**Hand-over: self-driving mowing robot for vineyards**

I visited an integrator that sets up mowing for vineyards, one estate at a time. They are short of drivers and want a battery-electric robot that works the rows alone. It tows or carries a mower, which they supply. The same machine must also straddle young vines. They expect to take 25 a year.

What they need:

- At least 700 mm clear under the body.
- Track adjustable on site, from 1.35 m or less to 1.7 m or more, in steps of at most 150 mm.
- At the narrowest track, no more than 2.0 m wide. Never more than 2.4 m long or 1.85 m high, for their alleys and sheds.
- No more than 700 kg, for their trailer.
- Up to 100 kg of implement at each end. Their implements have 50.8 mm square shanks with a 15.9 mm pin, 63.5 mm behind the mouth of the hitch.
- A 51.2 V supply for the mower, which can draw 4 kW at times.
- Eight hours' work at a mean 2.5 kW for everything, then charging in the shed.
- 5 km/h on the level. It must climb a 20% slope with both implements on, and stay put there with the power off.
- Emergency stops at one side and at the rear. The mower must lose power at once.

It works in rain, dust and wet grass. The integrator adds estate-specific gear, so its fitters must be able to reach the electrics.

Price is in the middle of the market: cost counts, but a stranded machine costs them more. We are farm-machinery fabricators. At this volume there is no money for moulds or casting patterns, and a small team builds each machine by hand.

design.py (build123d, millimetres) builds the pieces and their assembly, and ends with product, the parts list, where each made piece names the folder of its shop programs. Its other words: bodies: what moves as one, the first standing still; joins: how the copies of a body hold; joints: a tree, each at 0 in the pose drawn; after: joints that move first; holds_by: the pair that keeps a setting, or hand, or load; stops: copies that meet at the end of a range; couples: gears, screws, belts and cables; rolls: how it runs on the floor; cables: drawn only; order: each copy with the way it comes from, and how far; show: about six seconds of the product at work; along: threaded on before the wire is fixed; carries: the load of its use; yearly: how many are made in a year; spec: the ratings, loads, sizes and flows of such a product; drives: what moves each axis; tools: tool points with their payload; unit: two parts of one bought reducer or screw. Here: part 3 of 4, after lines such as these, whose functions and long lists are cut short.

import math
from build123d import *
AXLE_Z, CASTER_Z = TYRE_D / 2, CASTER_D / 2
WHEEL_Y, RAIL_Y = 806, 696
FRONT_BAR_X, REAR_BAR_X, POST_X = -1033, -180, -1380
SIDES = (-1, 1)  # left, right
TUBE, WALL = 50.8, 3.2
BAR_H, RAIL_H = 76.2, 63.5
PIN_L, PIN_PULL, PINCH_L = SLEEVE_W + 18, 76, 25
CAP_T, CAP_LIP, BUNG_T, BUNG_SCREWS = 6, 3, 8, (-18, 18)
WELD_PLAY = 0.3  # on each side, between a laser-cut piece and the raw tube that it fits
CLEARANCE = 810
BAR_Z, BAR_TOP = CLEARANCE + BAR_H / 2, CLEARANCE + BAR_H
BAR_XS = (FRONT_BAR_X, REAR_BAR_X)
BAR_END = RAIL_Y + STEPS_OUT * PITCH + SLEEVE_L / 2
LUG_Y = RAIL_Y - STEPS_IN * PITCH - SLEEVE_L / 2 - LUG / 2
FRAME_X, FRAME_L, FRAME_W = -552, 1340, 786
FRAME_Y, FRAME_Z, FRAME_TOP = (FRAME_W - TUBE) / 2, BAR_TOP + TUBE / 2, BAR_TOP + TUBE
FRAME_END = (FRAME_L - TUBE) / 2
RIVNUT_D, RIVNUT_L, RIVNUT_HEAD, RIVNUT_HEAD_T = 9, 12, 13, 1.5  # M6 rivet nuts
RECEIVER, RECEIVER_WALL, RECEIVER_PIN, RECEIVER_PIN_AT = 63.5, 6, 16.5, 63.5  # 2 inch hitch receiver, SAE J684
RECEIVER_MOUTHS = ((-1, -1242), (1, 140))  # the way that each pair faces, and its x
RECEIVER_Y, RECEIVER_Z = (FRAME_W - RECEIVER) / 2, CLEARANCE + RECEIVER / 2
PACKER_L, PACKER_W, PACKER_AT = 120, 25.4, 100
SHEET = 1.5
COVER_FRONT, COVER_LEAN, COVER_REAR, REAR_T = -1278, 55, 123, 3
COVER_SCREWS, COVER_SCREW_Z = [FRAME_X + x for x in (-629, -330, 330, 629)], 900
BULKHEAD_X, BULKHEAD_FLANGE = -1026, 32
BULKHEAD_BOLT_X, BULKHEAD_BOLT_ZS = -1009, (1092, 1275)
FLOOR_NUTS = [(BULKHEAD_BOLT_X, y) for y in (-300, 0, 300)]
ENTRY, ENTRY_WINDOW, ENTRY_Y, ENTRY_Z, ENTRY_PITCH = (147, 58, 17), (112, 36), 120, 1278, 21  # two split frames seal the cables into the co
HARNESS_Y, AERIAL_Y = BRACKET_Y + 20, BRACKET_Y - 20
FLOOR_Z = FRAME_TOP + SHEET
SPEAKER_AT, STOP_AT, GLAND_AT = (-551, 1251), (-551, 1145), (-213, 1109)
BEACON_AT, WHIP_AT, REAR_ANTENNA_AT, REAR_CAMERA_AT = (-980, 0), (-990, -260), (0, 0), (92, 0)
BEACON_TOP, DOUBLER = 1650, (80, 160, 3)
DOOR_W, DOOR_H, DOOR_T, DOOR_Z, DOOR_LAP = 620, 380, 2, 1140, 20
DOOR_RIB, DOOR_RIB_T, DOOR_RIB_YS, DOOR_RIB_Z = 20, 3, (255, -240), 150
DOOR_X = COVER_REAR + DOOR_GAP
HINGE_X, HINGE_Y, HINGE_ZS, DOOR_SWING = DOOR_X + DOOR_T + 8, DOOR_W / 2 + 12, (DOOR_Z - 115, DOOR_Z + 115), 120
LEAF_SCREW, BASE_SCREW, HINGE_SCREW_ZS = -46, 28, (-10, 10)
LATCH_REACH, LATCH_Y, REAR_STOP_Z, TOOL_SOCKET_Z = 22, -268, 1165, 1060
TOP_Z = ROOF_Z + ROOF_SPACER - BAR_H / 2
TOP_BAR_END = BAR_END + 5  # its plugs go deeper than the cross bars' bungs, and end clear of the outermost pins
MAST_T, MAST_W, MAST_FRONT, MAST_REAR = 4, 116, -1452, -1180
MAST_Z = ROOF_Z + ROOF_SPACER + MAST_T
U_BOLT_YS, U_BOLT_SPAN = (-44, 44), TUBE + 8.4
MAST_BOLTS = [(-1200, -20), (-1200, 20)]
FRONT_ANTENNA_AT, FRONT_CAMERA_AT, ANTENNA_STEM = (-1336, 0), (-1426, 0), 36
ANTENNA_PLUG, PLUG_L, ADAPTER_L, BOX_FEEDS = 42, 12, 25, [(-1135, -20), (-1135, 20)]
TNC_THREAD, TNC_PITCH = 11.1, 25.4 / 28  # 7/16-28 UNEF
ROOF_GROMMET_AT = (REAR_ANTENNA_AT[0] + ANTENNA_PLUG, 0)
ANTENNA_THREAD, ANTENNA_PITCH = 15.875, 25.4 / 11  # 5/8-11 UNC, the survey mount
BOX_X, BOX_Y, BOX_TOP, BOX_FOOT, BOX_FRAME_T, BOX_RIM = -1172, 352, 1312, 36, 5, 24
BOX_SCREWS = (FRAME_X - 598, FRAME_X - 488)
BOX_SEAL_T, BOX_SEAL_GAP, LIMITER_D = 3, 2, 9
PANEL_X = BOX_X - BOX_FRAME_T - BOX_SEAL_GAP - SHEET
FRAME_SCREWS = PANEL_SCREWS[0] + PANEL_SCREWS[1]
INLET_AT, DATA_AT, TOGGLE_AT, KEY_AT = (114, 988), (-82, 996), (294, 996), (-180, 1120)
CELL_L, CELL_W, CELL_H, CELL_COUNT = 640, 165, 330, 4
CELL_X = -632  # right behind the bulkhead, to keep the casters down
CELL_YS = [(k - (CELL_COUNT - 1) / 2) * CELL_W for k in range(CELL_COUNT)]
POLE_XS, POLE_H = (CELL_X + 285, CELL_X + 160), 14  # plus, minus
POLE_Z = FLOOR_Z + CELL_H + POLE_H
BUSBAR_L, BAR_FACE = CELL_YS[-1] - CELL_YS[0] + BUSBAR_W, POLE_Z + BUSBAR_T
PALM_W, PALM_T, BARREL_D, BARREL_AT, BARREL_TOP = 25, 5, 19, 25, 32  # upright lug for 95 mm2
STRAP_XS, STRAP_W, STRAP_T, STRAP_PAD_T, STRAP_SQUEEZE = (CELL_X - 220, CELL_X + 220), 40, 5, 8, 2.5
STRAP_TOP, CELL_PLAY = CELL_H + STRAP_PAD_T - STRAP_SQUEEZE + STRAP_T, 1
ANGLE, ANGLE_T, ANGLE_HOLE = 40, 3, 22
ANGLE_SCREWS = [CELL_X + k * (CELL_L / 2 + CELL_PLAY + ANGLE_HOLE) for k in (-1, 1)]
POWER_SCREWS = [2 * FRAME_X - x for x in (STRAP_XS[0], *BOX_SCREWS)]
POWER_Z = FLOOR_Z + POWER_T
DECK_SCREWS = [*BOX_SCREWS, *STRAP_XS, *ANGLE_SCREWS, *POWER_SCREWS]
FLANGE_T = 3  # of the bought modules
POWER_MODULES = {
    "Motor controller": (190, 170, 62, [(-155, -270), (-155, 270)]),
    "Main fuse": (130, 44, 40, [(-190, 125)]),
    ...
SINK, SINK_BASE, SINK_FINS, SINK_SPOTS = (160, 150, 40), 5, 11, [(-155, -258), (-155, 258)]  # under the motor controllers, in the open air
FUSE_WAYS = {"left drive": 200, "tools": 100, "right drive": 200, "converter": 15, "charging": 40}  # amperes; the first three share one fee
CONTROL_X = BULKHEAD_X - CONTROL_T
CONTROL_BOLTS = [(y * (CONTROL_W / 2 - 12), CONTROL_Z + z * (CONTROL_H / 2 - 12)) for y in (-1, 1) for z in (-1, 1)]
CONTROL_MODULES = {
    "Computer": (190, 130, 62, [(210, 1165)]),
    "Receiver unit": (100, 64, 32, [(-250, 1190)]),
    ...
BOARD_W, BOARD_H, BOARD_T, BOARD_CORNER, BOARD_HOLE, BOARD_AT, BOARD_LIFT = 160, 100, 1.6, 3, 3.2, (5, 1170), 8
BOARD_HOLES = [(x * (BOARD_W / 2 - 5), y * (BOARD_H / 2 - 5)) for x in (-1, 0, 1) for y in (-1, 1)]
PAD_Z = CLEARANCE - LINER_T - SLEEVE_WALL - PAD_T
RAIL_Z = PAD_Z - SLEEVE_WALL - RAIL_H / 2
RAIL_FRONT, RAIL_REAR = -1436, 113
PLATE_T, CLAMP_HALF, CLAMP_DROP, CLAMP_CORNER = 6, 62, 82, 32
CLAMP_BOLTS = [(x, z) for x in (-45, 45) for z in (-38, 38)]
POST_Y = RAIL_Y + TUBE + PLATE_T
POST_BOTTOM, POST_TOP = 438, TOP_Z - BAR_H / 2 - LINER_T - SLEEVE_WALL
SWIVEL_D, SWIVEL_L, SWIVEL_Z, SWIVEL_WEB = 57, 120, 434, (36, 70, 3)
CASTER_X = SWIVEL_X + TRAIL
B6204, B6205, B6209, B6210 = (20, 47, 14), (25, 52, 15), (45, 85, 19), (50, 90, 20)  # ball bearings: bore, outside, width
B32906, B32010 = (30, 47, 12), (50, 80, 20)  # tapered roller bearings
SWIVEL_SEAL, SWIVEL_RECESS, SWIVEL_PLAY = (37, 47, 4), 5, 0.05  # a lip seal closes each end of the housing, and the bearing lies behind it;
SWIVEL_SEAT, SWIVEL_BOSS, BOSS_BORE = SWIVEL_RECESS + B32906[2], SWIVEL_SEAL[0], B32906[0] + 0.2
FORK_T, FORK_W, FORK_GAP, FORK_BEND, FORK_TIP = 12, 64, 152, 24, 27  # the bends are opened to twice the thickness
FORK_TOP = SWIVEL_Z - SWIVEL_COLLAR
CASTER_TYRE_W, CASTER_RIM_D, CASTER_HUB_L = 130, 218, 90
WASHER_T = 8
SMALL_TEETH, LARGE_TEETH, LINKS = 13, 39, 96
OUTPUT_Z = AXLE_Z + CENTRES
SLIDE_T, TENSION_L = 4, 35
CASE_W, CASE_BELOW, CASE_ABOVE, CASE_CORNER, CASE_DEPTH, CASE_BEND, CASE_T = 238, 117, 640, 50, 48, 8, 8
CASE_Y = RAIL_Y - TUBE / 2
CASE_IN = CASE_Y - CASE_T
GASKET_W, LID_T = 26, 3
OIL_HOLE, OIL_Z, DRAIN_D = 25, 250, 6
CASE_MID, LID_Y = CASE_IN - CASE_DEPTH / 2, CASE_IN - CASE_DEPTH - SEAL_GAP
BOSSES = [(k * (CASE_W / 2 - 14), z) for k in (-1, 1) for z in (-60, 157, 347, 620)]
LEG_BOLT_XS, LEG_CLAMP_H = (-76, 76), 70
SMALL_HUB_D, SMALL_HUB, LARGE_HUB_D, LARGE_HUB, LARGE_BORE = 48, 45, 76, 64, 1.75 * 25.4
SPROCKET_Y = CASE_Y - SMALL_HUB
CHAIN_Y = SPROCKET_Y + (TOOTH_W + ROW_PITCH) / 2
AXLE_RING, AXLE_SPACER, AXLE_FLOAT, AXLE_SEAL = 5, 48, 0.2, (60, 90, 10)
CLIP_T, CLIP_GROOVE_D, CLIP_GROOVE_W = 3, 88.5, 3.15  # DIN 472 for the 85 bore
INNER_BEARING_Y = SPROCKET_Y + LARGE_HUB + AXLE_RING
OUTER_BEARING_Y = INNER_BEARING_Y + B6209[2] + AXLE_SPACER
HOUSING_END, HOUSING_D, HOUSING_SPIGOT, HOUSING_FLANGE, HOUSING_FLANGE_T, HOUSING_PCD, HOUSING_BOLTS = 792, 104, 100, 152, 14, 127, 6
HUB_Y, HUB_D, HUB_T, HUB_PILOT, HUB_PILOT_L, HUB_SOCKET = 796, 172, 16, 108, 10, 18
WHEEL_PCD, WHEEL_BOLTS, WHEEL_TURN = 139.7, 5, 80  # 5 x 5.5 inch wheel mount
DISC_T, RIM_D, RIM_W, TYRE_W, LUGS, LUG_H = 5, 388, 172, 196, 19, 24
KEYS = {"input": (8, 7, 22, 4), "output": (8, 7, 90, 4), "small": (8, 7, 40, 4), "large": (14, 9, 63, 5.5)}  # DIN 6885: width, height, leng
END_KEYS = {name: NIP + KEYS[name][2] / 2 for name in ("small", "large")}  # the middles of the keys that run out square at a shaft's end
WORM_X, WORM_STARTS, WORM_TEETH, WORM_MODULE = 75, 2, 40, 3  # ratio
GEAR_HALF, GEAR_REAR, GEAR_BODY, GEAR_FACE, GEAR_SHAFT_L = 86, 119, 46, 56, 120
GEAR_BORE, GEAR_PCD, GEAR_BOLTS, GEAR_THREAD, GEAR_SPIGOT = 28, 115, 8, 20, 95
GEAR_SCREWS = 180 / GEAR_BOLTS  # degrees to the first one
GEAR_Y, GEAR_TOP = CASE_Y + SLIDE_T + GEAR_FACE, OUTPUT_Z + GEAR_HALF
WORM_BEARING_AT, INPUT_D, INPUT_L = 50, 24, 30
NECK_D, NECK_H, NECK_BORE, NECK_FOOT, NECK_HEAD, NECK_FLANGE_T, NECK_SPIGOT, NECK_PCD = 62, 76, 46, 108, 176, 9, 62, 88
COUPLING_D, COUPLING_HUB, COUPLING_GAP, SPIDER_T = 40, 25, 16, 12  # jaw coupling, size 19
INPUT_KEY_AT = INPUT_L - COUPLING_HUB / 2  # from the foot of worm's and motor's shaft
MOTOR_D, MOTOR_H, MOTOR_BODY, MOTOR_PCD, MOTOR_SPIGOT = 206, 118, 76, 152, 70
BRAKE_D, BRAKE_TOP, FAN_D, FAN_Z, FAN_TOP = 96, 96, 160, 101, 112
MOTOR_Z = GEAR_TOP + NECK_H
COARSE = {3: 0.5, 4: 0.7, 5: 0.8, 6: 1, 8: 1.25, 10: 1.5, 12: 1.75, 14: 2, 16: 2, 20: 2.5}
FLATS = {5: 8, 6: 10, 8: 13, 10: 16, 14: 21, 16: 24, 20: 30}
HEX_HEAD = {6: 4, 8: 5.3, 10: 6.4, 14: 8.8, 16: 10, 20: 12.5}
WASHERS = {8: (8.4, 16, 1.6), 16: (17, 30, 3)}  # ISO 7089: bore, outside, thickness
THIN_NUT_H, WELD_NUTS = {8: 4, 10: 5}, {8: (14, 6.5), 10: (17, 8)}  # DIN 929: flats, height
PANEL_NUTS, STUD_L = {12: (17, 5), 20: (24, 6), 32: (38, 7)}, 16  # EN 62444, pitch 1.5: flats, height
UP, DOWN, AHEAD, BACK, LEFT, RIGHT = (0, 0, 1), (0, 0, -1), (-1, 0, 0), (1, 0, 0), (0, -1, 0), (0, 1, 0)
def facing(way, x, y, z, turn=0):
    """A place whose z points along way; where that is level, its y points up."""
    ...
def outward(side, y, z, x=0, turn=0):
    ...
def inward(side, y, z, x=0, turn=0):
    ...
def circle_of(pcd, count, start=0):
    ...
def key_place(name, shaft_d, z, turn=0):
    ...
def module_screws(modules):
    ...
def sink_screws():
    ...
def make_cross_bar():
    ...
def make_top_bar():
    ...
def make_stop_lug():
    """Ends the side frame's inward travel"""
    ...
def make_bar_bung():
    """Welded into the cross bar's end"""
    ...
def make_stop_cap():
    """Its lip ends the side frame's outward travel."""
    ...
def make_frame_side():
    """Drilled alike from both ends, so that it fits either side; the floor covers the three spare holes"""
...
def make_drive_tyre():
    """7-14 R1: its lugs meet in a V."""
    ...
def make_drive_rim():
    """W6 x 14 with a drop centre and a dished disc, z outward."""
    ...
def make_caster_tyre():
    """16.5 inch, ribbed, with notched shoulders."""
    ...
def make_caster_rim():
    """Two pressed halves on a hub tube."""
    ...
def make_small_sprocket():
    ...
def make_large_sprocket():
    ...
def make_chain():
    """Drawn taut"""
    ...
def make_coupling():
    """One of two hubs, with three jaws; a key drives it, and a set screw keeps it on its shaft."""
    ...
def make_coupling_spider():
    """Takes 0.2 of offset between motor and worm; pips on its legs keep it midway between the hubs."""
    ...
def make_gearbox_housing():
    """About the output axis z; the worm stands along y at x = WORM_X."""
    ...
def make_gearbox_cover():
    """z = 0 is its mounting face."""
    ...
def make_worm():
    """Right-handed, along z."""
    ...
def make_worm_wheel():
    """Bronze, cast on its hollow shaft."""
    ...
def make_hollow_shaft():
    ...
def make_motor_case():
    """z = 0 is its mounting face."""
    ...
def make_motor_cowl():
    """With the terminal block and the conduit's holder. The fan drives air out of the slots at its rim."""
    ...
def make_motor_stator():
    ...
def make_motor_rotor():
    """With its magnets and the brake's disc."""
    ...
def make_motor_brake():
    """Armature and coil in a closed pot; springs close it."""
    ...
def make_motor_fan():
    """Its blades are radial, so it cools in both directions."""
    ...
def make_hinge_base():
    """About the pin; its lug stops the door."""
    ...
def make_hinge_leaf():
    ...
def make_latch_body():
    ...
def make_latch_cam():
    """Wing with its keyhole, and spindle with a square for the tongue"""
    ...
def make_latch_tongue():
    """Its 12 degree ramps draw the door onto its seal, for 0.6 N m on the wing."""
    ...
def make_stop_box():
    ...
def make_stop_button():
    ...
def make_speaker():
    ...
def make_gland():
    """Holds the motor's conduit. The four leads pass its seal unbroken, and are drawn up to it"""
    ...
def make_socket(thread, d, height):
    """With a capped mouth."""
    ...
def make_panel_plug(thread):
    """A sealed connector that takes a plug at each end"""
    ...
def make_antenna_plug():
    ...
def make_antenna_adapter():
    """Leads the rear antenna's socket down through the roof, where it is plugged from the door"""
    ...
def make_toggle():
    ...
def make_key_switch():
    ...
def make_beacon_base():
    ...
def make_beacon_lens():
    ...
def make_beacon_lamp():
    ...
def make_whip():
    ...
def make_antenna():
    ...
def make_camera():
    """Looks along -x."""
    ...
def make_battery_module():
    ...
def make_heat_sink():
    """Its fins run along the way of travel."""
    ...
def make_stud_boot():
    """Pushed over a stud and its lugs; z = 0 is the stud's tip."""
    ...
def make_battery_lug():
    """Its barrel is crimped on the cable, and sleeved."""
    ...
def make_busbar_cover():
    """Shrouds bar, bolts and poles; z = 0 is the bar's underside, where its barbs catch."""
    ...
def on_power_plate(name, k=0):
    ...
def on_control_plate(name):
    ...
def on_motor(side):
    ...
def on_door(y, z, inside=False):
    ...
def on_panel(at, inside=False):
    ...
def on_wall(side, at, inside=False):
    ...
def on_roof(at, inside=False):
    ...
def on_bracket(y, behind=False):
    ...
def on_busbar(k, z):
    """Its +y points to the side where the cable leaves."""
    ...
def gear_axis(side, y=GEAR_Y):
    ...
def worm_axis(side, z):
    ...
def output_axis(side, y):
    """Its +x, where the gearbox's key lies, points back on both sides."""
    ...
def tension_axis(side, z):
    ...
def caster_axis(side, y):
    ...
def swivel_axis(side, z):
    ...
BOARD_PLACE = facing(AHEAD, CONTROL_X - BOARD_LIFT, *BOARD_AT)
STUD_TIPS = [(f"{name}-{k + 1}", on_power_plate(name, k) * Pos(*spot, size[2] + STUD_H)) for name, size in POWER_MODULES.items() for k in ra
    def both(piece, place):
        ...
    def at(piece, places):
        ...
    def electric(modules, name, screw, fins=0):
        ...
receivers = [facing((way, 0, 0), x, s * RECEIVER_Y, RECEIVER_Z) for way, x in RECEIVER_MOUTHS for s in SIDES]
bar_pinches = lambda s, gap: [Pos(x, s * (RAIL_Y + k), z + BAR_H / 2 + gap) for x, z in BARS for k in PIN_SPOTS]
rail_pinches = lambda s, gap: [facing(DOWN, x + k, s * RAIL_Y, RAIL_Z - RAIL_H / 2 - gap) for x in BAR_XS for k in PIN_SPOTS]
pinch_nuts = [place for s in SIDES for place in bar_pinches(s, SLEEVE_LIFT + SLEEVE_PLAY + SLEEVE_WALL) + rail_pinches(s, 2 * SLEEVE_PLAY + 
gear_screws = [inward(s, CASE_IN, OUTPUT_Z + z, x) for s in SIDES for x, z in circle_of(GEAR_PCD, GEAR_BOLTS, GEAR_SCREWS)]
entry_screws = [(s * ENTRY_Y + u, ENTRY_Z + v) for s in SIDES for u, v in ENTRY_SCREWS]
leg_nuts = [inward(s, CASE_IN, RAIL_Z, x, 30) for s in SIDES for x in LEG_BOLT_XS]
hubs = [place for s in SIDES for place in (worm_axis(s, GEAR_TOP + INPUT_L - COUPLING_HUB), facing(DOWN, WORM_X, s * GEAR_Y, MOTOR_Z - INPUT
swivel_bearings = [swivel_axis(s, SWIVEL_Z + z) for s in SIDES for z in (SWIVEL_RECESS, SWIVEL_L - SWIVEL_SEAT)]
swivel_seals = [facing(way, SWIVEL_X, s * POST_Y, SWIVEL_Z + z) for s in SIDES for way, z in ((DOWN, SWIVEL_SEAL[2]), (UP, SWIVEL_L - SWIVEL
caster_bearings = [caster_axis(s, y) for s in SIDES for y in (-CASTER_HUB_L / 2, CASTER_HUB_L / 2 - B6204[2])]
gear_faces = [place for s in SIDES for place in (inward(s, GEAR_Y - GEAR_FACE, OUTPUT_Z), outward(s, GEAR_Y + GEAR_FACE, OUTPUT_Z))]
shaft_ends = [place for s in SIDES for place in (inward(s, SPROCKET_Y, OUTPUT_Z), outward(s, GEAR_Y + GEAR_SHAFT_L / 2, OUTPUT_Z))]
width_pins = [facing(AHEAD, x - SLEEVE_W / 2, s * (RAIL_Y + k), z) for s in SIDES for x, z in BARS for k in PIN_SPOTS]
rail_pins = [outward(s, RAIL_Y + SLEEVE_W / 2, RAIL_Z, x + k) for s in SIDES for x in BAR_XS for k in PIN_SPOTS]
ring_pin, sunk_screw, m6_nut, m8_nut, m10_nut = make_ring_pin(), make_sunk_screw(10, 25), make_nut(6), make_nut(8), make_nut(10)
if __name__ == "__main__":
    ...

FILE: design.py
    bar_ends = [outward(s, BAR_END, BAR_Z - WELD_PLAY, x) for s in SIDES for x in BAR_XS]
    rivet_nuts = [place for s in SIDES for place in [Pos(x, s * FRAME_Y, FRAME_TOP) for x in DECK_SCREWS] + [outward(s, FRAME_W / 2, COVER_SCREW_Z, x) for x in COVER_SCREWS]]
    m5_button, m5_long, m6_button, m6_long = make_button_screw(5, 8), make_button_screw(5, 10), make_button_screw(6, 12), make_button_screw(6, 16)
    panel_nut = {d: make_plain_nut(d, *size) for d, size in PANEL_NUTS.items()}
    weld_nut = {d: make_plain_nut(d, *size) for d, size in WELD_NUTS.items()}
    thin_nut = {d: make_plain_nut(d, FLATS[d], height) for d, height in THIN_NUT_H.items()}

    assembly = Compound(children=[
        *at(make_frame_side(), [Pos(FRAME_X, s * FRAME_Y, FRAME_Z) * Rot(0, 0, 90 - 90 * s) for s in SIDES]),  # Frame side
        *at(make_frame_end(), [Pos(FRAME_X + k * FRAME_END, 0, FRAME_Z) * Rot(0, 0, -90 * k) for k in (-1, 1)]),  # Frame end
        *at(make_frame_tie(), [Pos(x, 0, FRAME_Z) for x in STRAP_XS]),  # Frame tie
        *at(make_cross_bar(), [Pos(x, 0, BAR_Z) for x in BAR_XS]),  # Cross bar
        *at(make_stop_lug(), [Pos(x, s * LUG_Y, BAR_TOP) for s in SIDES for x in BAR_XS]),  # Stop lug
        *at(make_bar_bung(), bar_ends),  # Bar bung
        *at(make_packer(), [Pos(x - way * PACKER_AT, s * RECEIVER_Y, CLEARANCE + RECEIVER) for way, x in RECEIVER_MOUTHS for s in SIDES]),  # Packer
        *at(make_receiver(), receivers),  # Receiver
        *at(make_receiver_collar(), [place * Pos(0, -WELD_PLAY) for place in receivers]),  # Receiver collar
        *at(make_rivet_nut(), rivet_nuts),  # Rivet nut
        Pos(0, 0, FRAME_TOP) * make_floor(),  # Floor-1

        *at(make_battery_module(), [Pos(CELL_X, y, FLOOR_Z) for y in CELL_YS]),  # Battery module
        *at(make_battery_stop(), [Pos(CELL_X + k * (CELL_L / 2 + CELL_PLAY), 0, FLOOR_Z) * Rot(0, 0, 90 - 90 * k) for k in (-1, 1)]),  # Battery stop
        *at(make_strap_pad(), [Pos(x, 0, FLOOR_Z + CELL_H - STRAP_SQUEEZE) for x in STRAP_XS]),  # Strap pad
        *at(make_battery_strap(), [Pos(x, 0, FLOOR_Z) for x in STRAP_XS]),  # Battery strap
        *at(make_strap_rib(), [facing(BACK, x, 0, FLOOR_Z + STRAP_TOP) for x in STRAP_XS]),  # Strap rib
        *at(make_hex_bolt(6, 20), [Pos(x, s * FRAME_Y, FLOOR_Z + t) for xs, t in ((ANGLE_SCREWS, ANGLE_T), (STRAP_XS, STRAP_T)) for x in xs for s in SIDES]),  # Battery bolt
        *at(make_busbar(), [Pos(x, 0, POLE_Z) for x in POLE_XS]),  # Busbar
        *at(make_hex_bolt(8, 16), [Pos(x, y, BAR_FACE) for x in POLE_XS for y in CELL_YS]),  # Pole bolt
        *at(make_hex_bolt(10, 25), [facing(DOWN, x, 0, POLE_Z) for x in POLE_XS]),  # Terminal bolt
        *at(make_battery_lug(), [on_busbar(k, BAR_FACE) for k in range(2)]),  # Battery lug
        *at(m10_nut, [on_busbar(k, BAR_FACE + PALM_T) for k in range(2)]),  # Terminal nut
        *at(make_busbar_cover(), [on_busbar(k, POLE_Z) for k in range(2)]),  # Busbar cover
        *at(make_cap_screw(6, 10), [Pos(*spot, FLOOR_Z + SHEET) for spot in FLOOR_NUTS]),  # Floor bolt
        *at(make_clinch_nut(), [facing(DOWN, *spot, FRAME_TOP) for spot in FLOOR_NUTS]),  # Floor nut
        Pos(0, 0, POWER_Z) * make_power_plate(),  # Power plate-1
        *at(make_heat_sink(), [facing(DOWN, *spot, FLOOR_Z) for spot in SINK_SPOTS]),  # Heat sink
        *at(make_cap_screw(5, 12), [facing(DOWN, *spot, FLOOR_Z - SINK_BASE) for spot in sink_screws()]),  # Heat sink screw
        *at(make_cap_screw(6, 25), [Pos(x, s * FRAME_Y, POWER_Z) for x in POWER_SCREWS for s in SIDES]),  # Power plate screw
        *at(electric(POWER_MODULES, "Motor controller", 5), [on_power_plate("Motor controller", k) for k in range(2)]),  # Motor controller
        on_power_plate("Main fuse") * electric(POWER_MODULES, "Main fuse", 5),  # Main fuse-1
        on_power_plate("Fuse bank") * electric(POWER_MODULES, "Fuse bank", 5),  # Fuse bank-1
        on_power_plate("Isolator") * electric(POWER_MODULES, "Isolator", 5),  # Isolator-1
        *at(electric(POWER_MODULES, "Contactor", 5), [on_power_plate("Contactor", k) for k in range(2)]),  # Contactor
        on_power_plate("Shunt") * electric(POWER_MODULES, "Shunt", 5),  # Shunt-1
        on_power_plate("Converter") * electric(POWER_MODULES, "Converter", 5, 4),  # Converter-1
        *at(make_cap_screw(5, 10), [Pos(*spot, POWER_Z + FLANGE_T) for spot in module_screws(POWER_MODULES)]),  # Power module screw
        *at(make_stud_boot(), [place for _, place in STUD_TIPS]),  # Stud boot

        Pos() * make_bulkhead(),  # Bulkhead-1
        *at(make_clinch_nut(), [on_wall(s, (BULKHEAD_BOLT_X, z), True) * Pos(0, 0, SHEET) for s in SIDES for z in BULKHEAD_BOLT_ZS]),  # Clinch nut
        *both(make_entry_frame(), lambda s: facing(BACK, BULKHEAD_X + SHEET, s * ENTRY_Y, ENTRY_Z)),  # Entry frame
        *at(make_cap_screw(5, 30), [facing(BACK, BULKHEAD_X + SHEET + ENTRY[2], *spot) for spot in entry_screws]),  # Entry screw
        *at(make_nut(5), [facing(AHEAD, BULKHEAD_X, *spot) for spot in entry_screws]),  # Entry nut
        facing(BACK, BULKHEAD_X, 0, 0) * make_control_plate(),  # Control plate-1
        *at(make_cap_screw(6, 16), [facing(AHEAD, CONTROL_X, *spot) for spot in CONTROL_BOLTS]),  # Control plate bolt
        *at(m6_nut, [facing(BACK, BULKHEAD_X + SHEET, *spot) for spot in CONTROL_BOLTS]),  # Control plate nut
        on_control_plate("Computer") * electric(CONTROL_MODULES, "Computer", 4, 12),  # Computer-1
        on_control_plate("Receiver unit") * electric(CONTROL_MODULES, "Receiver unit", 4),  # Receiver unit-1
        on_control_plate("Router") * electric(CONTROL_MODULES, "Router", 4),  # Router-1
        on_control_plate("Amplifier") * electric(CONTROL_MODULES, "Amplifier", 4),  # Amplifier-1
        on_control_plate("Safety relay") * electric(CONTROL_MODULES, "Safety relay", 4),  # Safety relay-1
        on_control_plate("Inertial unit") * electric(CONTROL_MODULES, "Inertial unit", 4),  # Inertial unit-1
        on_control_plate("Fuse block") * electric(CONTROL_MODULES, "Fuse block", 4),  # Fuse block-1
        *at(make_cap_screw(4, 8), [facing(AHEAD, CONTROL_X - FLANGE_T, *spot) for spot in module_screws(CONTROL_MODULES)]),  # Control module screw
        *at(make_ring(BOARD_HOLE, 6, BOARD_LIFT), [BOARD_PLACE * Pos(*spot, -BOARD_LIFT) for spot in BOARD_HOLES]),  # Board spacer
        BOARD_PLACE * make_controller_board(),  # Controller board-1
        *at(make_cap_screw(3, 14), [BOARD_PLACE * Pos(*spot, BOARD_T) for spot in BOARD_HOLES]),  # Board screw
        Pos() * make_box_shell(),  # Box shell-1
        facing(BACK, BOX_X - BOX_FRAME_T, 0, 0) * make_box_frame(),  # Box frame-1
        *at(m6_long, [Pos(x, s * FRAME_Y, FLOOR_Z + SHEET) for x in BOX_SCREWS for s in SIDES]),  # Box screw
        facing(BACK, BOX_X - BOX_FRAME_T - BOX_SEAL_T, 0, 0) * make_box_seal(),  # Box seal-1
        *at(make_ring(5.3, LIMITER_D, BOX_SEAL_GAP), [on_panel(spot, True) for spot in FRAME_SCREWS]),  # Seal limiter
        facing(BACK, PANEL_X, 0, 0) * make_socket_panel(),  # Socket panel-1
        facing(BACK, PANEL_X, 0, 0) * make_key_panel(),  # Key panel-1
        *at(m5_long, [on_panel(spot) for spot in FRAME_SCREWS]),  # Panel screw
        on_panel(INLET_AT) * make_socket(32, 46, 20),  # Charge inlet-1
        on_panel(DATA_AT) * make_socket(20, 38, 18),  # Data socket-1
        on_panel(TOGGLE_AT) * make_toggle(),  # Reset switch-1
        on_panel(KEY_AT) * make_key_switch(),  # Key switch-1

        Pos() * make_cover(),  # Cover-1
        facing(BACK, COVER_REAR, 0, 0) * make_rear_panel(),  # Rear panel-1
        on_roof(BEACON_AT, True) * make_beacon_doubler(),  # Beacon doubler-1
        Pos() * make_plug_bracket(),  # Plug bracket-1
        *at(m6_long, [on_wall(s, (x, COVER_SCREW_Z)) for s in SIDES for x in COVER_SCREWS]),  # Cover screw
        *at(m6_button, [on_wall(s, (BULKHEAD_BOLT_X, z)) for s in SIDES for z in BULKHEAD_BOLT_ZS]),  # Bulkhead screw

        facing(BACK, COVER_REAR, 0, DOOR_Z) * make_door_seal(),  # Door seal-1
        facing(BACK, DOOR_X, 0, 0) * make_door(),  # Door-1
        *at(make_door_rib(), [facing(BACK, DOOR_X - DOOR_RIB / 2, 0, DOOR_Z) * Rot(turn, 0, 0) for turn in (0, 180)]),  # Door rib
        *at(make_hinge_base(), [Pos(HINGE_X, HINGE_Y, z) for z in HINGE_ZS]),  # Hinge base
        *at(make_hinge_leaf(), [Pos(HINGE_X, HINGE_Y, z) for z in HINGE_ZS]),  # Hinge leaf
        *at(m5_long, [facing(AHEAD, COVER_REAR - REAR_T, HINGE_Y + BASE_SCREW, z + k) for z in HINGE_ZS for k in HINGE_SCREW_ZS]),  # Hinge screw
        *at(m5_button, [on_door(HINGE_Y + LEAF_SCREW, z + k, True) for z in HINGE_ZS for k in HINGE_SCREW_ZS]),  # Door screw
        on_door(LATCH_Y, DOOR_Z) * make_latch_body(),  # Latch body-1
        on_door(LATCH_Y, DOOR_Z) * make_latch_cam(),  # Latch cam-1
        on_door(LATCH_Y, DOOR_Z) * make_latch_tongue(),  # Latch tongue-1
        on_door(LATCH_Y, DOOR_Z) * facing(DOWN, 0, 0, -LATCH_REACH) * m5_button,  # Latch screw-1
        on_door(0, TOOL_SOCKET_Z) * make_socket(32, 56, 36),  # Tool socket-1
        *at(make_stop_box(), [on_wall(-1, STOP_AT), on_door(0, REAR_STOP_Z)]),  # Stop box
        *at(make_stop_button(), [on_wall(-1, STOP_AT), on_door(0, REAR_STOP_Z)]),  # Stop button
        on_wall(-1, SPEAKER_AT) * make_speaker(),  # Speaker-1
        *both(make_gland(), lambda s: on_wall(s, GLAND_AT)),  # Conduit gland
        on_roof(BEACON_AT) * make_beacon_base(),  # Beacon base-1
        on_roof(BEACON_AT) * make_beacon_lamp(),  # Beacon lamp-1
        on_roof(BEACON_AT) * make_beacon_lens(),  # Beacon lens-1
        on_roof(WHIP_AT) * make_whip(),  # Whip aerial-1
        *at(make_antenna(), [Pos(*FRONT_ANTENNA_AT, MAST_Z + ANTENNA_STEM), on_roof(REAR_ANTENNA_AT)]),  # Antenna
        *at(make_camera(), [Pos(*FRONT_CAMERA_AT, MAST_Z), on_roof(REAR_CAMERA_AT) * Rot(0, 0, 180)]),  # Camera
        on_roof(ROOF_GROMMET_AT) * make_grommet(SHEET),  # Grommet-1
        on_roof(ROOF_GROMMET_AT) * make_antenna_adapter(),  # Antenna adapter-1
        on_bracket(HARNESS_Y) * make_panel_plug(20),  # Harness plug-1
        *at(make_panel_plug(12), [on_bracket(AERIAL_Y), *[Pos(*spot, BOX_TOP) for spot in BOX_FEEDS]]),  # Coaxial plug
        *at(panel_nut[32], [on_panel(INLET_AT, True), on_door(0, TOOL_SOCKET_Z, True), on_wall(-1, SPEAKER_AT, True), *[on_wall(s, GLAND_AT, True) for s in SIDES]]),  # Panel nut M32
        *at(panel_nut[20], [on_panel(DATA_AT, True), on_panel(KEY_AT, True), on_door(LATCH_Y, DOOR_Z, True), on_door(0, REAR_STOP_Z, True), on_wall(-1, STOP_AT, True), on_roof(BEACON_AT, True) * Pos(0, 0, DOUBLER[2]), on_bracket(HARNESS_Y, True)]),  # Panel nut M20
        *at(panel_nut[12], [on_panel(TOGGLE_AT, True), on_roof(WHIP_AT, True), on_roof(REAR_CAMERA_AT, True), facing(DOWN, *FRONT_CAMERA_AT, MAST_Z - MAST_T), on_bracket(AERIAL_Y, True), *[facing(DOWN, *spot, BOX_TOP - SHEET) for spot in BOX_FEEDS]]),  # Panel nut M12
        on_roof(REAR_ANTENNA_AT, True) * make_hex_bolt(ANTENNA_THREAD, 19, 24, 10),  # Rear antenna bolt-1

        Pos(POST_X, 0, TOP_Z) * make_top_bar(),  # Top bar-1
        Pos(0, 0, MAST_Z) * make_antenna_plate(),  # Antenna plate-1
        Pos(*FRONT_ANTENNA_AT, MAST_Z) * Pos(ANTENNA_PLUG, 0) * make_grommet(MAST_T),  # Plate grommet-1
        Pos(*FRONT_ANTENNA_AT, MAST_Z) * make_antenna_stem(),  # Antenna stem-1
        Pos(*FRONT_ANTENNA_AT, MAST_Z + ANTENNA_STEM) * Pos(ANTENNA_PLUG, 0) * make_antenna_plug(),  # Antenna plug-1
        facing(DOWN, *FRONT_ANTENNA_AT, MAST_Z - MAST_T, 30) * make_hex_bolt(ANTENNA_THREAD, 57, 24, 10),  # Front antenna bolt-1
        *at(make_roof_spacer(), [on_roof(spot) for spot in MAST_BOLTS]),  # Roof spacer
        *at(make_hex_bolt(8, 40), [Pos(*spot, MAST_Z) for spot in MAST_BOLTS]),  # Roof bolt
        *at(m8_nut, [on_roof(spot, True) for spot in MAST_BOLTS]),  # Roof nut
        *at(make_u_bolt(), [Pos(POST_X, y, TOP_Z - BAR_H / 2) for y in U_BOLT_YS]),  # U-bolt
        *at(m8_nut, [Pos(POST_X + k * U_BOLT_SPAN / 2, y, MAST_Z) for y in U_BOLT_YS for k in (-1, 1)]),  # U-bolt nut
        *at(make_stop_cap(), bar_ends),  # Stop cap
        *at(make_sunk_screw(6, 16), [place * Pos(0, z, CAP_T) for place in bar_ends for z in BUNG_SCREWS]),  # Stop screw
        *both(make_tube_cap(BAR_H), lambda s: outward(s, TOP_BAR_END, TOP_Z, POST_X)),  # Top bar cap

        *both(make_rail(), lambda s: Pos(0, s * RAIL_Y, RAIL_Z)),  # Rail
        *at(make_crush_tube(), [outward(s, RAIL_Y - TUBE / 2, RAIL_Z, x) for s in SIDES for x in LEG_BOLT_XS]),  # Crush tube
        *at(make_tube_cap(RAIL_H), [facing(way, x, s * RAIL_Y, RAIL_Z) for s in SIDES for way, x in ((AHEAD, RAIL_FRONT), (BACK, RAIL_REAR))]),  # Rail cap
        *at(make_rail_sleeve(), [Pos(x, s * RAIL_Y, RAIL_Z) for s in SIDES for x in BAR_XS]),  # Rail sleeve
        *at(make_clamp_pad(), [Pos(x, s * RAIL_Y, PAD_Z) for s in SIDES for x in BAR_XS]),  # Clamp pad
        *at(make_bar_sleeve(), [Pos(x, s * RAIL_Y, BAR_Z) for s in SIDES for x in BAR_XS]),  # Bar sleeve
        *both(make_top_sleeve(), lambda s: Pos(POST_X, s * RAIL_Y, TOP_Z) * Rot(0, 0, 90 - 90 * s)),  # Top sleeve
        *at(make_bar_liner(), [Pos(x, s * RAIL_Y, BAR_Z) for s in SIDES for x in BAR_XS]),  # Bar liner
        *both(make_top_liner(), lambda s: Pos(POST_X, s * RAIL_Y, TOP_Z) * Rot(0, 0, 90 - 90 * s)),  # Top liner
        *at(ring_pin, width_pins),  # Width pin
        *at(make_pin_spring(), width_pins),  # Width pin spring
        *at(ring_pin, rail_pins),  # Rail pin
        *at(make_pin_spring(), rail_pins),  # Rail pin spring
        *at(make_hex_bolt(10, PINCH_L), [place for s in SIDES for place in bar_pinches(s, PINCH_L) + rail_pinches(s, PINCH_L)]),  # Pinch bolt
        *at(weld_nut[10], pinch_nuts),  # Weld nut
        *at(thin_nut[10], [place * Pos(0, 0, WELD_NUTS[10][1]) for place in pinch_nuts]),  # Lock nut
        *both(make_post(), lambda s: Pos(POST_X, s * POST_Y, POST_BOTTOM)),  # Post
        *at(make_clamp_plate(), [facing(LEFT, POST_X, s * (RAIL_Y + k * (TUBE + PLATE_T) / 2), RAIL_Z) for s in SIDES for k in (1, -1)]),  # Clamp plate
        *at(make_hex_bolt(10, 80), [outward(s, RAIL_Y + TUBE / 2 + PLATE_T, RAIL_Z + z, POST_X + x) for s in SIDES for x, z in CLAMP_BOLTS]),  # Clamp bolt
        *at(m10_nut, [inward(s, RAIL_Y - TUBE / 2 - PLATE_T, RAIL_Z + z, POST_X + x) for s in SIDES for x, z in CLAMP_BOLTS]),  # Clamp nut

        *both(make_swivel_web(), lambda s: facing(AHEAD, POST_X - TUBE / 2, s * POST_Y, SWIVEL_Z + SWIVEL_L / 2)),  # Swivel web
        *both(make_swivel_housing(), lambda s: swivel_axis(s, SWIVEL_Z)),  # Swivel housing
        *at(make_outer_ring(B32906), swivel_bearings),  # Swivel outer ring
        *at(make_inner_ring(B32906), swivel_bearings),  # Swivel inner ring
        *at(make_lip_seal(*SWIVEL_SEAL, t=1), swivel_seals),  # Swivel seal
        *both(make_swivel_spacer(), lambda s: swivel_axis(s, SWIVEL_Z + SWIVEL_SEAT)),  # Swivel spacer
        *both(make_swivel_collar(), lambda s: swivel_axis(s, FORK_TOP)),  # Swivel collar
        *both(make_kingpin(), lambda s: swivel_axis(s, FORK_TOP - FORK_T)),  # Kingpin
        *both(make_fork(), lambda s: swivel_axis(s, FORK_TOP)),  # Fork
        *both(make_swivel_cap(), lambda s: swivel_axis(s, SWIVEL_Z + SWIVEL_L)),  # Swivel cap
        *both(sunk_screw, lambda s: swivel_axis(s, SWIVEL_Z + SWIVEL_L + WASHER_T)),  # Swivel screw
        *both(make_caster_tyre(), lambda s: facing(LEFT, CASTER_X, s * POST_Y, CASTER_Z)),  # Caster tyre
        *both(make_caster_rim(), lambda s: outward(s, POST_Y, CASTER_Z, CASTER_X)),  # Caster rim
        *at(make_outer_ring(B6204), caster_bearings),  # Caster outer ring
        *at(make_inner_ring(B6204), caster_bearings),  # Caster inner ring
        *both(make_hub_spacer(), lambda s: caster_axis(s, B6204[2] - CASTER_HUB_L / 2)),  # Hub spacer
        *at(make_caster_spacer(), [caster_axis(s, y) for s in SIDES for y in (-FORK_GAP / 2, CASTER_HUB_L / 2)]),  # Caster spacer
        *both(make_hex_bolt(20, 200), lambda s: inward(s, POST_Y - FORK_GAP / 2 - FORK_T, CASTER_Z, CASTER_X)),  # Caster bolt
        *both(make_nut(20), lambda s: outward(s, POST_Y + FORK_GAP / 2 + FORK_T, CASTER_Z, CASTER_X)),  # Caster nut

        *both(make_case_plate(), lambda s: outward(s, CASE_IN, AXLE_Z)),  # Case plate
        *both(make_rear_band(), lambda s: facing(LEFT, 0, s * CASE_MID, AXLE_Z)),  # Rear band
        *both(make_front_band(), lambda s: facing(RIGHT, 0, s * CASE_MID, AXLE_Z)),  # Front band
        *at(make_case_boss(), [inward(s, CASE_IN, AXLE_Z + z, x) for s in SIDES for x, z in BOSSES]),  # Case boss
        *both(make_case_gasket(), lambda s: inward(s, CASE_IN - CASE_DEPTH, AXLE_Z)),  # Case gasket
        *both(make_case_lid(), lambda s: inward(s, LID_Y, AXLE_Z)),  # Case lid
        *at(m6_button, [inward(s, LID_Y - LID_T, AXLE_Z + z, x) for s in SIDES for x, z in BOSSES]),  # Lid screw
        *both(make_leg_clamp(), lambda s: outward(s, RAIL_Y + TUBE / 2, RAIL_Z)),  # Leg clamp
        *at(make_hex_bolt(16, 90), [outward(s, RAIL_Y + TUBE / 2 + PLATE_T, RAIL_Z, x) for s in SIDES for x in LEG_BOLT_XS]),  # Leg bolt
        *at(make_ring(*WASHERS[16]), leg_nuts),  # Leg washer
        *at(make_nut(16), [place * Pos(0, 0, WASHERS[16][2]) for place in leg_nuts]),  # Leg nut
        *both(make_bearing_housing(), lambda s: outward(s, CASE_Y, AXLE_Z)),  # Bearing housing
        *at(make_hex_bolt(10, 20), [inward(s, CASE_IN, AXLE_Z + z, x) for s in SIDES for x, z in circle_of(HOUSING_PCD, HOUSING_BOLTS)]),  # Housing bolt
        *both(make_outer_ring(B6209), lambda s: outward(s, INNER_BEARING_Y, AXLE_Z)),  # Axle outer ring
        *both(make_inner_ring(B6209), lambda s: outward(s, INNER_BEARING_Y, AXLE_Z)),  # Axle inner ring
        *both(make_circlip(), lambda s: outward(s, INNER_BEARING_Y - CLIP_T, AXLE_Z)),  # Axle circlip
        *both(make_outer_ring(B6210), lambda s: outward(s, OUTER_BEARING_Y, AXLE_Z)),  # Wheel outer ring
        *both(make_inner_ring(B6210), lambda s: outward(s, OUTER_BEARING_Y, AXLE_Z)),  # Wheel inner ring
        *both(make_lip_seal(*AXLE_SEAL), lambda s: outward(s, HOUSING_END - AXLE_SEAL[2], AXLE_Z)),  # Axle seal
        *both(make_axle(), lambda s: outward(s, SPROCKET_Y, AXLE_Z)),  # Axle
        *both(make_hub(), lambda s: outward(s, HUB_Y, AXLE_Z, turn=WHEEL_TURN)),  # Hub
        *both(make_axle_spacer(), lambda s: outward(s, OUTER_BEARING_Y - AXLE_SPACER, AXLE_Z)),  # Axle spacer
        *both(make_axle_ring(), lambda s: outward(s, INNER_BEARING_Y - AXLE_RING, AXLE_Z)),  # Axle ring
        *at(make_key("large"), [outward(s, SPROCKET_Y, AXLE_Z) * key_place("large", LARGE_BORE, END_KEYS["large"], turn) for s in SIDES for turn in (0, 180)]),  # Axle key
        *both(make_large_sprocket(), lambda s: outward(s, SPROCKET_Y, AXLE_Z)),  # Large sprocket
        *both(make_axle_washer(), lambda s: inward(s, SPROCKET_Y, AXLE_Z)),  # Axle washer
        *both(sunk_screw, lambda s: inward(s, SPROCKET_Y - WASHER_T, AXLE_Z)),  # Axle screw
        *both(make_drive_tyre(), lambda s: facing(LEFT, 0, s * WHEEL_Y, AXLE_Z)),  # Drive tyre
        *both(make_drive_rim(), lambda s: outward(s, WHEEL_Y, AXLE_Z, turn=WHEEL_TURN)),  # Drive rim
        *at(make_hex_bolt(14, 20), [outward(s, HUB_Y + HUB_T + DISC_T, AXLE_Z, turn=WHEEL_TURN) * Pos(*spot) for s in SIDES for spot in circle_of(WHEEL_PCD, WHEEL_BOLTS)]),  # Wheel bolt
        *both(make_chain(), lambda s: outward(s, CHAIN_Y, AXLE_Z)),  # Chain
        *both(make_oil_plug(), lambda s: facing(AHEAD, -CASE_W / 2, s * CASE_MID, AXLE_Z + OIL_Z)),  # Oil plug
        *both(make_hex_bolt(8, TENSION_L), lambda s: tension_axis(s, OUTPUT_Z - GEAR_HALF - HEX_HEAD[8])),  # Tension bolt
        *both(weld_nut[8], lambda s: tension_axis(s, RAIL_Z + RAIL_H / 2)),  # Tension nut
        *both(thin_nut[8], lambda s: tension_axis(s, RAIL_Z + RAIL_H / 2 + WELD_NUTS[8][1])),  # Tension lock nut
        *both(make_output_shaft(), lambda s: output_axis(s, SPROCKET_Y)),  # Output shaft
        *both(make_key("output"), lambda s: gear_axis(s) * key_place("output", GEAR_BORE, 0)),  # Output key
        *at(make_key("small"), [output_axis(s, SPROCKET_Y) * key_place("small", GEAR_BORE, END_KEYS["small"], turn) for s in SIDES for turn in (0, 180)]),  # Sprocket key
        *both(make_small_sprocket(), lambda s: outward(s, SPROCKET_Y, OUTPUT_Z)),  # Small sprocket
        *at(make_shaft_washer(), shaft_ends),  # Shaft washer
        *at(sunk_screw, [place * Pos(0, 0, WASHER_T) for place in shaft_ends]),  # Shaft screw

        *both(make_gearbox_housing(), gear_axis),  # Gearbox housing
        *at(make_gearbox_cover(), gear_faces),  # Gearbox cover
        *at(make_ring(*B32010, GEAR_BODY - GEAR_FACE - 18), gear_faces),  # Gearbox bearing
        *at(make_lip_seal(B32010[0], 72, 8), [place * Pos(0, 0, -5) for place in gear_faces]),  # Gearbox seal
        *both(make_hollow_shaft(), gear_axis),  # Hollow shaft
        *both(make_worm_wheel(), gear_axis),  # Worm wheel
        *both(make_worm(), lambda s: worm_axis(s, OUTPUT_Z)),  # Worm
        *at(make_ring(*B6205), [worm_axis(s, OUTPUT_Z + z) for s in SIDES for z in (-WORM_BEARING_AT - B6205[2], WORM_BEARING_AT)]),  # Worm bearing
        *both(make_lip_seal(*B6205[:2], 8), lambda s: worm_axis(s, GEAR_TOP - 14)),  # Worm seal
        *both(make_gearbox_slide(), lambda s: outward(s, CASE_Y, OUTPUT_Z)),  # Gearbox slide
        *at(make_ring(*WASHERS[8]), gear_screws),  # Gearbox washer
        *at(make_cap_screw(8, 30), [place * Pos(0, 0, WASHERS[8][2]) for place in gear_screws]),  # Gearbox screw
        *at(make_key("input"), [worm_axis(s, 0) * key_place("input", INPUT_D, z) for s in SIDES for z in (GEAR_TOP + INPUT_KEY_AT, MOTOR_Z - INPUT_KEY_AT)]),  # Input key
        *at(make_coupling(), hubs),  # Coupling
        *both(make_coupling_spider(), lambda s: worm_axis(s, GEAR_TOP + NECK_H / 2)),  # Coupling spider
        *at(make_set_screw(6, 8), [place * facing(AHEAD, -COUPLING_D / 2, 0, COUPLING_HUB / 2) for place in hubs]),  # Set screw
        *both(make_motor_neck(), lambda s: worm_axis(s, GEAR_TOP)),  # Motor neck
        *at(make_cap_screw(8, 20), [worm_axis(s, GEAR_TOP + NECK_FLANGE_T) * Pos(*spot) for s in SIDES for spot in circle_of(NECK_PCD, 4, 45)]),  # Neck screw
        *at(make_hex_bolt(8, 20), [worm_axis(s, MOTOR_Z - NECK_FLANGE_T) * facing(DOWN, *spot, 0) for s in SIDES for spot in circle_of(MOTOR_PCD, 4, 45)]),  # Motor bolt
        *both(make_motor_case(), on_motor),  # Motor case
        *both(make_motor_stator(), on_motor),  # Motor stator
        *both(make_motor_rotor(), lambda s: worm_axis(s, MOTOR_Z)),  # Motor rotor
        *at(make_ring(*B6205), [worm_axis(s, MOTOR_Z + z) for s in SIDES for z in (1, MOTOR_BODY - B6205[2])]),  # Motor bearing
        *both(make_motor_brake(), on_motor),  # Motor brake
        *both(make_ring(B6205[0] + 0.4, 56, 4, BRAKE_TOP), on_motor),  # Motor encoder
        *both(make_motor_fan(), lambda s: worm_axis(s, MOTOR_Z)),  # Motor fan
        *both(make_motor_cowl(), on_motor),  # Motor cowl
    ])


# ---------------------------------------------------------------- The product

PAINT, STEEL, STAINLESS, PALE = "#c2c7cf paint", "mild steel S235", "stainless steel 304", "#e4e5e1 paint"
ALLOY = "alloy steel 42CrMo4"  # bar that is sold quenched and tempered
NAMES = ("left", "right")


def made(material, finish, *names):
    return {name: {"folder": name.lower().replace(" ", "_"), "material": material, "finish": finish} for name in names}


def standard(size, *names, **more):
    return {name: {"bought": size, **more} for name in names}


def bought(what, finish, material, grams, threads=(), **more):
    return {"bought": what, "finish": finish, "material": material, "grams": grams, **({"threads": list(threads)} if threads else {}), **more}


def thread(d, start, end, male=False, pitch=None):
    return {"male": male, "d": d, "pitch": pitch or COARSE[d], "from": list(start), "to": list(end)}


def stud(d):
    return [thread(d, (0, 0, 0), (0, 0, -STUD_L), True, 1.5)]


def every(name, count):
    return [f"{name}-{n + 1}" for n in range(count)]


def numbered(name, *numbers):
    return [f"{name}-{n}" for n in numbers]


def of(k, name, count=1):
    """The copies on the left (0) or right (1) side, of a piece that has this many on each."""
    return every(name, 2 * count)[k * count:(k + 1) * count]


def one(k, name, n=0, count=1):
    return of(k, name, count)[n]


def all_of(k, *names):
    return [copy for name in names for copy in (of(k, name) if isinstance(name, str) else of(k, *name))]


GEARBOX = "worm gearbox NRV 075, 20:1 reducer, with tapered roller bearings on its output and synthetic oil"
MOTOR = "fan-cooled brushless DC brake motor 48 V 5 kW 3000 rpm, with Hall sensors, encoder and enclosed 12 V 6 N m spring brake"
DRIVE_WHEEL, CASTER_WHEEL = "wheel 7-14 R1 on a W6 x 14 rim, 5 x 139.7", "pneumatic wheel 16.5 inch on an 8 inch steel rim"
BEACON, STOP_SWITCH = "amber LED beacon lamp 12 V 9 W on a pole", "emergency stop switch, 2 NC, 24 V 3 A"
HINGE, LATCH = "stainless screw-on hinge with a 120 degree stop", "key-locking quarter-turn wing latch with a sprung detent"
SILVER, BLACK, RUBBER, CAST = "#c6cbd2 paint", "black plastic", "black rubber", "aluminium A380"
PIN = "ring pin 12 x 64 with a spring catch"

pieces = {
    **made("structural steel S355", PAINT, "Frame side", "Frame end", "Frame tie", "Cross bar", "Receiver", "Top bar", "Rail", "Rail sleeve", "Clamp pad", "Bar sleeve", "Top sleeve",
           "Post", "Clamp plate", "Swivel web", "Swivel housing", "Fork", "Case plate", "Rear band", "Front band", "Leg clamp", "Crush tube", "Bearing housing", "Hub", "Axle"),
    **made(STEEL, PAINT, "Stop lug", "Bar bung", "Packer", "Receiver collar", "Case boss", "Case lid", "Battery stop", "Battery strap", "Strap rib"),
    **made(STEEL, "black paint", "Stop cap"),
    **made(STEEL, "zinc steel", "Swivel spacer", "Swivel collar", "Swivel cap", "Hub spacer", "Caster spacer", "Axle spacer", "Axle ring", "Axle washer", "Shaft washer", "Gearbox slide"),
    **made(ALLOY, PAINT, "Kingpin"),
    **made(ALLOY, "blackened steel", "Output shaft"),
    **made(STAINLESS, "#a9adb6 stainless steel", "Cover", "Rear panel", "Beacon doubler", "Plug bracket", "Door", "Door rib", "Floor", "Bulkhead"),
    **made("steel DC01", PALE, "Box shell", "Socket panel", "Key panel"),
    **made(STEEL, PALE, "Box frame"),
    **made("aluminium 6061-T6", "aluminium", "Power plate", "Control plate", "Antenna plate", "Antenna stem", "Roof spacer", "Motor neck"),
    **made("copper", "#e0661a paint", "Busbar"),
    **{name: {**piece, "flexible": True} for name, piece in made("PA12", "grey plastic", "Bar liner", "Top liner").items()},
    **made("foam", RUBBER, "Box seal", "Case gasket", "Strap pad"),  # closed-cell silicone sponge
    **made("FR4", "green", "Controller board"),
    **standard("ISO7380 M6x12", "Bulkhead screw", "Lid screw", finish="stainless steel"),
    **standard("ISO7380 M6x16", "Box screw", "Cover screw", finish="stainless steel"),
    **standard("ISO7380 M5x8", "Door screw", "Latch screw"),
    **standard("ISO7380 M5x10", "Panel screw", "Hinge screw", finish="stainless steel"),
    **standard("ISO4762 M3x14", "Board screw"),
    **standard("ISO4762 M4x8", "Control module screw"),
    **standard("ISO4762 M5x10", "Power module screw"),
    **standard("ISO4762 M5x12", "Heat sink screw"),
    **standard("ISO4762 M5x30", "Entry screw"),
    **standard("ISO4762 M6x10", "Floor bolt"),
    **standard("ISO4762 M6x16", "Control plate bolt"),
    **standard("ISO4762 M6x25", "Power plate screw"),
    **standard("ISO4762 M8x20", "Neck screw"),
    **standard("ISO4762 M8x30", "Gearbox screw"),
    **standard("ISO10642 M10x25", "Swivel screw", "Axle screw", "Shaft screw"),
    **standard("ISO10642 M6x16", "Stop screw", finish="blackened steel"),
    **standard("ISO4026 M6x8", "Set screw"),
    **standard("ISO4017 M6x20", "Battery bolt"),
    **standard("ISO4017 M8x16", "Pole bolt"),
    **standard("ISO4017 M8x20", "Motor bolt"),
    **standard("ISO4017 M8x35", "Tension bolt"),
    **standard("ISO4017 M8x40", "Roof bolt"),
    **standard("ISO4017 M10x20", "Housing bolt"),
    **standard("ISO4017 M10x25", "Pinch bolt", "Terminal bolt"),
    **standard("ISO4017 M10x80", "Clamp bolt"),
    **standard("ISO4017 M14x20", "Wheel bolt"),
    **standard("ISO4017 M16x90", "Leg bolt"),
    **standard("ISO7040 M5", "Entry nut"),
    **standard("ISO7040 M6", "Control plate nut"),
    **standard("ISO7040 M8", "Roof nut", "U-bolt nut"),
    **standard("ISO7040 M10", "Clamp nut", "Terminal nut"),
    **standard("ISO7040 M16", "Leg nut"),
    **standard("ISO7040 M20", "Caster nut"),
    **standard("ISO4035 M10", "Lock nut"),
    **standard("ISO4035 M8", "Tension lock nut"),
    **standard("ISO7089 M8", "Gearbox washer"),
    **standard("ISO7089 M16", "Leg washer"),
    **{name: bought(f"weld nut DIN 929 M{d}", PAINT, STEEL, d, [thread(d, (0, 0, 0), (0, 0, WELD_NUTS[d][1]))]) for name, d in (("Weld nut", 10), ("Tension nut", 8))},
    "Rivet nut": bought("flat-head rivet nut M6", "zinc steel", "cold-heading steel C10C", 4, [thread(6, (0, 0, -RIVNUT_L / 2), (0, 0, -RIVNUT_L))]),
    **standard("CLINCH M6", "Clinch nut", "Floor nut"),  # the hardened kind, for stainless sheet
    **standard("BEARING 6204", "Caster outer ring", "Caster inner ring"),
    **{f"{name} {ring} ring": bought(what, "steel", "bearing steel 100Cr6", weight) for name, what, grams in (
        ("Swivel", "tapered roller bearing 32906, greased", (45, 27)), ("Axle", "ball bearing 6209-2RS C3", (300, 120)), ("Wheel", "ball bearing 6210-2RS C3", (330, 130)))
       for ring, weight in zip(("outer", "inner"), grams)},
    "Axle circlip": bought("circlip DIN 472 85 x 3", "blackened steel", "spring steel", 33, flexible=True),
    "Axle seal": bought("shaft seal 60 x 90 x 10", RUBBER, "rubber NBR", 38),
    "Swivel seal": bought("shaft seal 37 x 47 x 4", RUBBER, "rubber NBR", 4),
    "Coupling": bought("jaw coupling hub, size 19, bore 24 with keyway and set screw", "blackened steel", "steel C45", 185,
                       [thread(6, (-COUPLING_D / 2, 0, COUPLING_HUB / 2), (-INPUT_D / 2, 0, COUPLING_HUB / 2))]),
    "Coupling spider": bought("jaw coupling spider, size 19, 64 Shore D, 21 N m", "#3f8f5a rubber", "polyurethane rubber", 8),
    "Oil plug": bought("blanking grommet 25 for 6 mm plate", RUBBER, "rubber NBR", 4),
    "Door seal": bought("self-adhesive hollow D seal 9 x 8", RUBBER, "sponge rubber EPDM", 32),
    "Caster bolt": bought("hexagon bolt ISO 4014 M20 x 200", "zinc steel", "bolt steel 23MnB4", 560, [thread(20, (0, 0, -148), (0, 0, -200), True)]),
    "Front antenna bolt": bought("hexagon bolt 5/8-11 x 2 1/4", "stainless steel", STAINLESS, 115, [thread(ANTENNA_THREAD, (0, 0, 0), (0, 0, -57), True, ANTENNA_PITCH)]),
    "Rear antenna bolt": bought("hexagon bolt 5/8-11 x 3/4", "stainless steel", STAINLESS, 62, [thread(ANTENNA_THREAD, (0, 0, 0), (0, 0, -19), True, ANTENNA_PITCH)]),
    "U-bolt": bought("square U-bolt clamp M8 for 2 x 3 inch tube", "blackened steel", "bolt steel 23MnB4", 98,
                     [thread(8, (k * U_BOLT_SPAN / 2, 0, BAR_H - 10), (k * U_BOLT_SPAN / 2, 0, BAR_H + 20), True) for k in (-1, 1)]),
    **{f"Panel nut M{d}": bought(f"lock nut EN 62444 M{d} x 1.5", "nickel", "brass C360", d // 2, [thread(d, (0, 0, 0), (0, 0, h), pitch=1.5)]) for d, (_, h) in PANEL_NUTS.items()},
    **{name: bought(PIN, "blackened steel", "steel C45", 115) for name in ("Width pin", "Rail pin")},
    **{name: bought(PIN, "steel", "stainless spring steel 301", 0.3, flexible=True) for name in ("Width pin spring", "Rail pin spring")},
    **{name: bought(f"parallel key DIN 6885 {'AB' if kind in END_KEYS else 'A'} {w} x {h} x {length}", "steel", "steel C45", round(w * h * length * 0.0074))
       for name, (kind, (w, h, length, _)) in zip(("Input key", "Output key", "Sprocket key", "Axle key"), KEYS.items())},
    "Top bar cap": bought("ribbed tube plug 2 x 3 inch, 12 deep", BLACK, "LDPE", 27),
    "Rail cap": bought("ribbed tube plug 2 x 2.5 inch", BLACK, "LDPE", 22),
    "Board spacer": bought("spacer 3.2 x 6 x 8", "white plastic", "PA6", 0.2),
    "Seal limiter": bought("spacer 5.3 x 9 x 2", "stainless steel", STAINLESS, 0.6),
    "Grommet": bought("grommet 20 x 14", RUBBER, "rubber EPDM", 3),
    "Plate grommet": bought("grommet 20 x 14 for 4 mm plate", RUBBER, "rubber EPDM", 4),

    **{name: bought(what, "nickel", "brass C360", grams, [thread(TNC_THREAD, (0, 0, 7), (0, 0, 16), pitch=TNC_PITCH)])
       for name, what, grams in (("Antenna plug", "TNC cable plug", 16), ("Antenna adapter", "TNC plug to socket adapter, long", 38))},
    "Coaxial plug": bought("sealed coaxial bulkhead connector M12", "nickel", "brass C360", 22, stud(12)),
    "Harness plug": bought("sealed bulkhead connector M20, 8 x 5 A", BLACK, "PA6", 20, stud(20)),
    "Entry frame": bought("split cable entry frame IP65 with ten inserts, for a 112 x 36 cut-out", BLACK, "PA6", 130),
    "Battery lug": bought("90 degree cable lug 95 mm2 for M10", "tin", "copper", 75),
    "Busbar cover": bought("snap-on busbar shroud for 30 x 6 bar, with end caps", "#e0661a plastic", "PP", 90, flexible=True),
    "Stud boot": bought("insulating terminal boot 18", RUBBER, "rubber EPDM", 4),
    "Heat sink": bought("finned heat sink 160 x 150 x 40, 0.3 K/W in moving air", "aluminium", "aluminium 6063-T6", 720),
    "Drive tyre": bought(DRIVE_WHEEL, "#2b2b30 rubber", "rubber NR", 16000),
    "Drive rim": bought(DRIVE_WHEEL, "#dedcc4 paint", STEEL, 11000),
    "Caster tyre": bought(CASTER_WHEEL, "#2b2b30 rubber", "rubber NR", 4200),
    "Caster rim": bought(CASTER_WHEEL, "#c3d3ee paint", STEEL, 3000),
    "Chain": bought(f"duplex roller chain ANSI 50-2, {LINKS} links", "blackened steel", "steel C45", 3200),
    "Small sprocket": bought("duplex sprocket D50B13, bore 28 with two keyways, hardened teeth", "steel", "steel C45", 580),
    "Large sprocket": bought("duplex sprocket D50B39, bore 1 3/4 inch with two keyways, hardened teeth", "steel", "steel C45", 6300),
    "Gearbox housing": bought(GEARBOX, SILVER, CAST, 3000, [thread(8, (WORM_X + x, GEAR_HALF, z), (WORM_X + x, GEAR_HALF - 15, z)) for x, z in circle_of(NECK_PCD, 4, 45)]),
    "Gearbox cover": bought(GEARBOX, SILVER, CAST, 650, [thread(8, (*spot, 0), (*spot, -GEAR_THREAD)) for spot in circle_of(GEAR_PCD, GEAR_BOLTS, GEAR_SCREWS)]),
    "Gearbox bearing": bought(GEARBOX, "steel", "bearing steel 100Cr6", 380),
    "Gearbox seal": bought(GEARBOX, RUBBER, "rubber NBR", 25),
    "Hollow shaft": bought(GEARBOX, "steel", "cast iron", 2100),
    "Worm wheel": bought(GEARBOX, "bronze", "phosphor bronze", 900),
    "Worm": bought(GEARBOX, "steel", "case-hardening steel 16MnCr5", 750),
    "Worm bearing": bought(GEARBOX, "steel", "bearing steel 100Cr6", 130),
    "Worm seal": bought(GEARBOX, RUBBER, "rubber NBR", 15),
    "Motor case": bought(MOTOR, "#17171d paint", CAST, 2700, [thread(8, (*spot, 0), (*spot, 14)) for spot in circle_of(MOTOR_PCD, 4, 45)]),
    "Motor stator": bought(MOTOR, "copper", "electrical steel M270-35A", 4600),
    "Motor rotor": bought(MOTOR, "steel", "steel C45", 3100),
    "Motor bearing": bought(MOTOR, "steel", "bearing steel 100Cr6", 130),
    "Motor brake": bought(MOTOR, "zinc steel", STEEL, 900),
    "Motor encoder": bought(MOTOR, "green plastic", "PBT-GF30", 40),
    "Motor cowl": bought(MOTOR, "#17171d paint", CAST, 450),
    "Motor fan": bought(MOTOR, BLACK, "PA6", 70),
    "Hinge base": bought(HINGE, "stainless steel", STAINLESS, 150, [thread(5, (COVER_REAR - HINGE_X, BASE_SCREW, z), (COVER_REAR - HINGE_X + 8.5, BASE_SCREW, z)) for z in HINGE_SCREW_ZS]),
    "Hinge leaf": bought(HINGE, "stainless steel", STAINLESS, 130, [thread(5, (-8, LEAF_SCREW, z), (-1, LEAF_SCREW, z)) for z in HINGE_SCREW_ZS]),
    "Latch body": bought(LATCH, "stainless steel", STAINLESS, 45, stud(20)),
    "Latch cam": bought(LATCH, "stainless steel", STAINLESS, 80, [thread(5, (0, 0, 0.4 - LATCH_REACH), (0, 0, 10 - LATCH_REACH))]),
    "Latch tongue": bought("cam tongue for an 8 mm square", "stainless steel", STAINLESS, 55),
    "Battery module": bought("lithium iron phosphate battery 51.2 V 135 Ah, with protection board and thermistors", "#23262b paint", "steel DC01", 57000,
                             [thread(8, (x - CELL_X, 0, CELL_H + POLE_H), (x - CELL_X, 0, CELL_H)) for x in POLE_XS]),
    "Motor controller": bought("brushless motor controller 48 V 120 A, with torque limit, CAN, torque-off input and a brake switch with its own feed", "aluminium", CAST, 2500),
    "Main fuse": bought("fuse 80 V 400 A in its covered holder", BLACK, "PBT-GF30", 260),
    "Fuse bank": bought(f"covered holder with two feed bars and five fuses, 80 V, {', '.join(map(str, FUSE_WAYS.values()))} A", BLACK, "PBT-GF30", 620),
    "Isolator": bought("lockable battery isolator switch 60 V 600 A", "#b8281e plastic", "PBT-GF30", 520),
    "Contactor": bought("contactor 80 V 500 A with precharge resistor and mirror contact, coil 12 V", BLACK, "PBT-GF30", 600),
    "Shunt": bought("current shunt 500 A with minus studs", "brass", "brass C360", 420),
    "Converter": bought("DC converter 48 V to 12 V 30 A, with remote enable", "aluminium", CAST, 700),
    "Computer": bought("fanless vision computer 12 V 40 W", "#30343b paint", "aluminium 6063-T6", 1700),
    "Receiver unit": bought("dual-antenna RTK satellite receiver 5 V 2 W", "#2d5ea8 paint", "aluminium 6063-T6", 200),
    "Router": bought("cellular and Wi-Fi router 12 V 6 W", "aluminium", "aluminium 6063-T6", 230),
    "Amplifier": bought("audio amplifier 12 V 15 W", BLACK, "ABS", 130),
    "Safety relay": bought("two-channel safety relay 12 V 6 A, with instant and delayed contacts and a feedback loop", "#e8c020 plastic", "PA6", 280),
    "Inertial unit": bought("inertial sensor 5 V 0.5 W", "#d86a1c paint", "aluminium 6061-T6", 60),
    "Fuse block": bought("fuse block 12 V 30 A, 5 ways with self-resetting fuses and a minus bar", BLACK, "PBT-GF30", 170),
    "Charge inlet": bought("touch-proof charging socket 60 V 40 A with cap", BLACK, "PA6", 70, stud(32)),
    "Data socket": bought("sealed Ethernet socket with cap", "dark grey plastic", "PA6", 30, stud(20)),
    "Tool socket": bought("touch-proof tool socket 60 V 120 A with CAN pins and cap", "#5b6470 plastic", "PA6", 160, stud(32)),
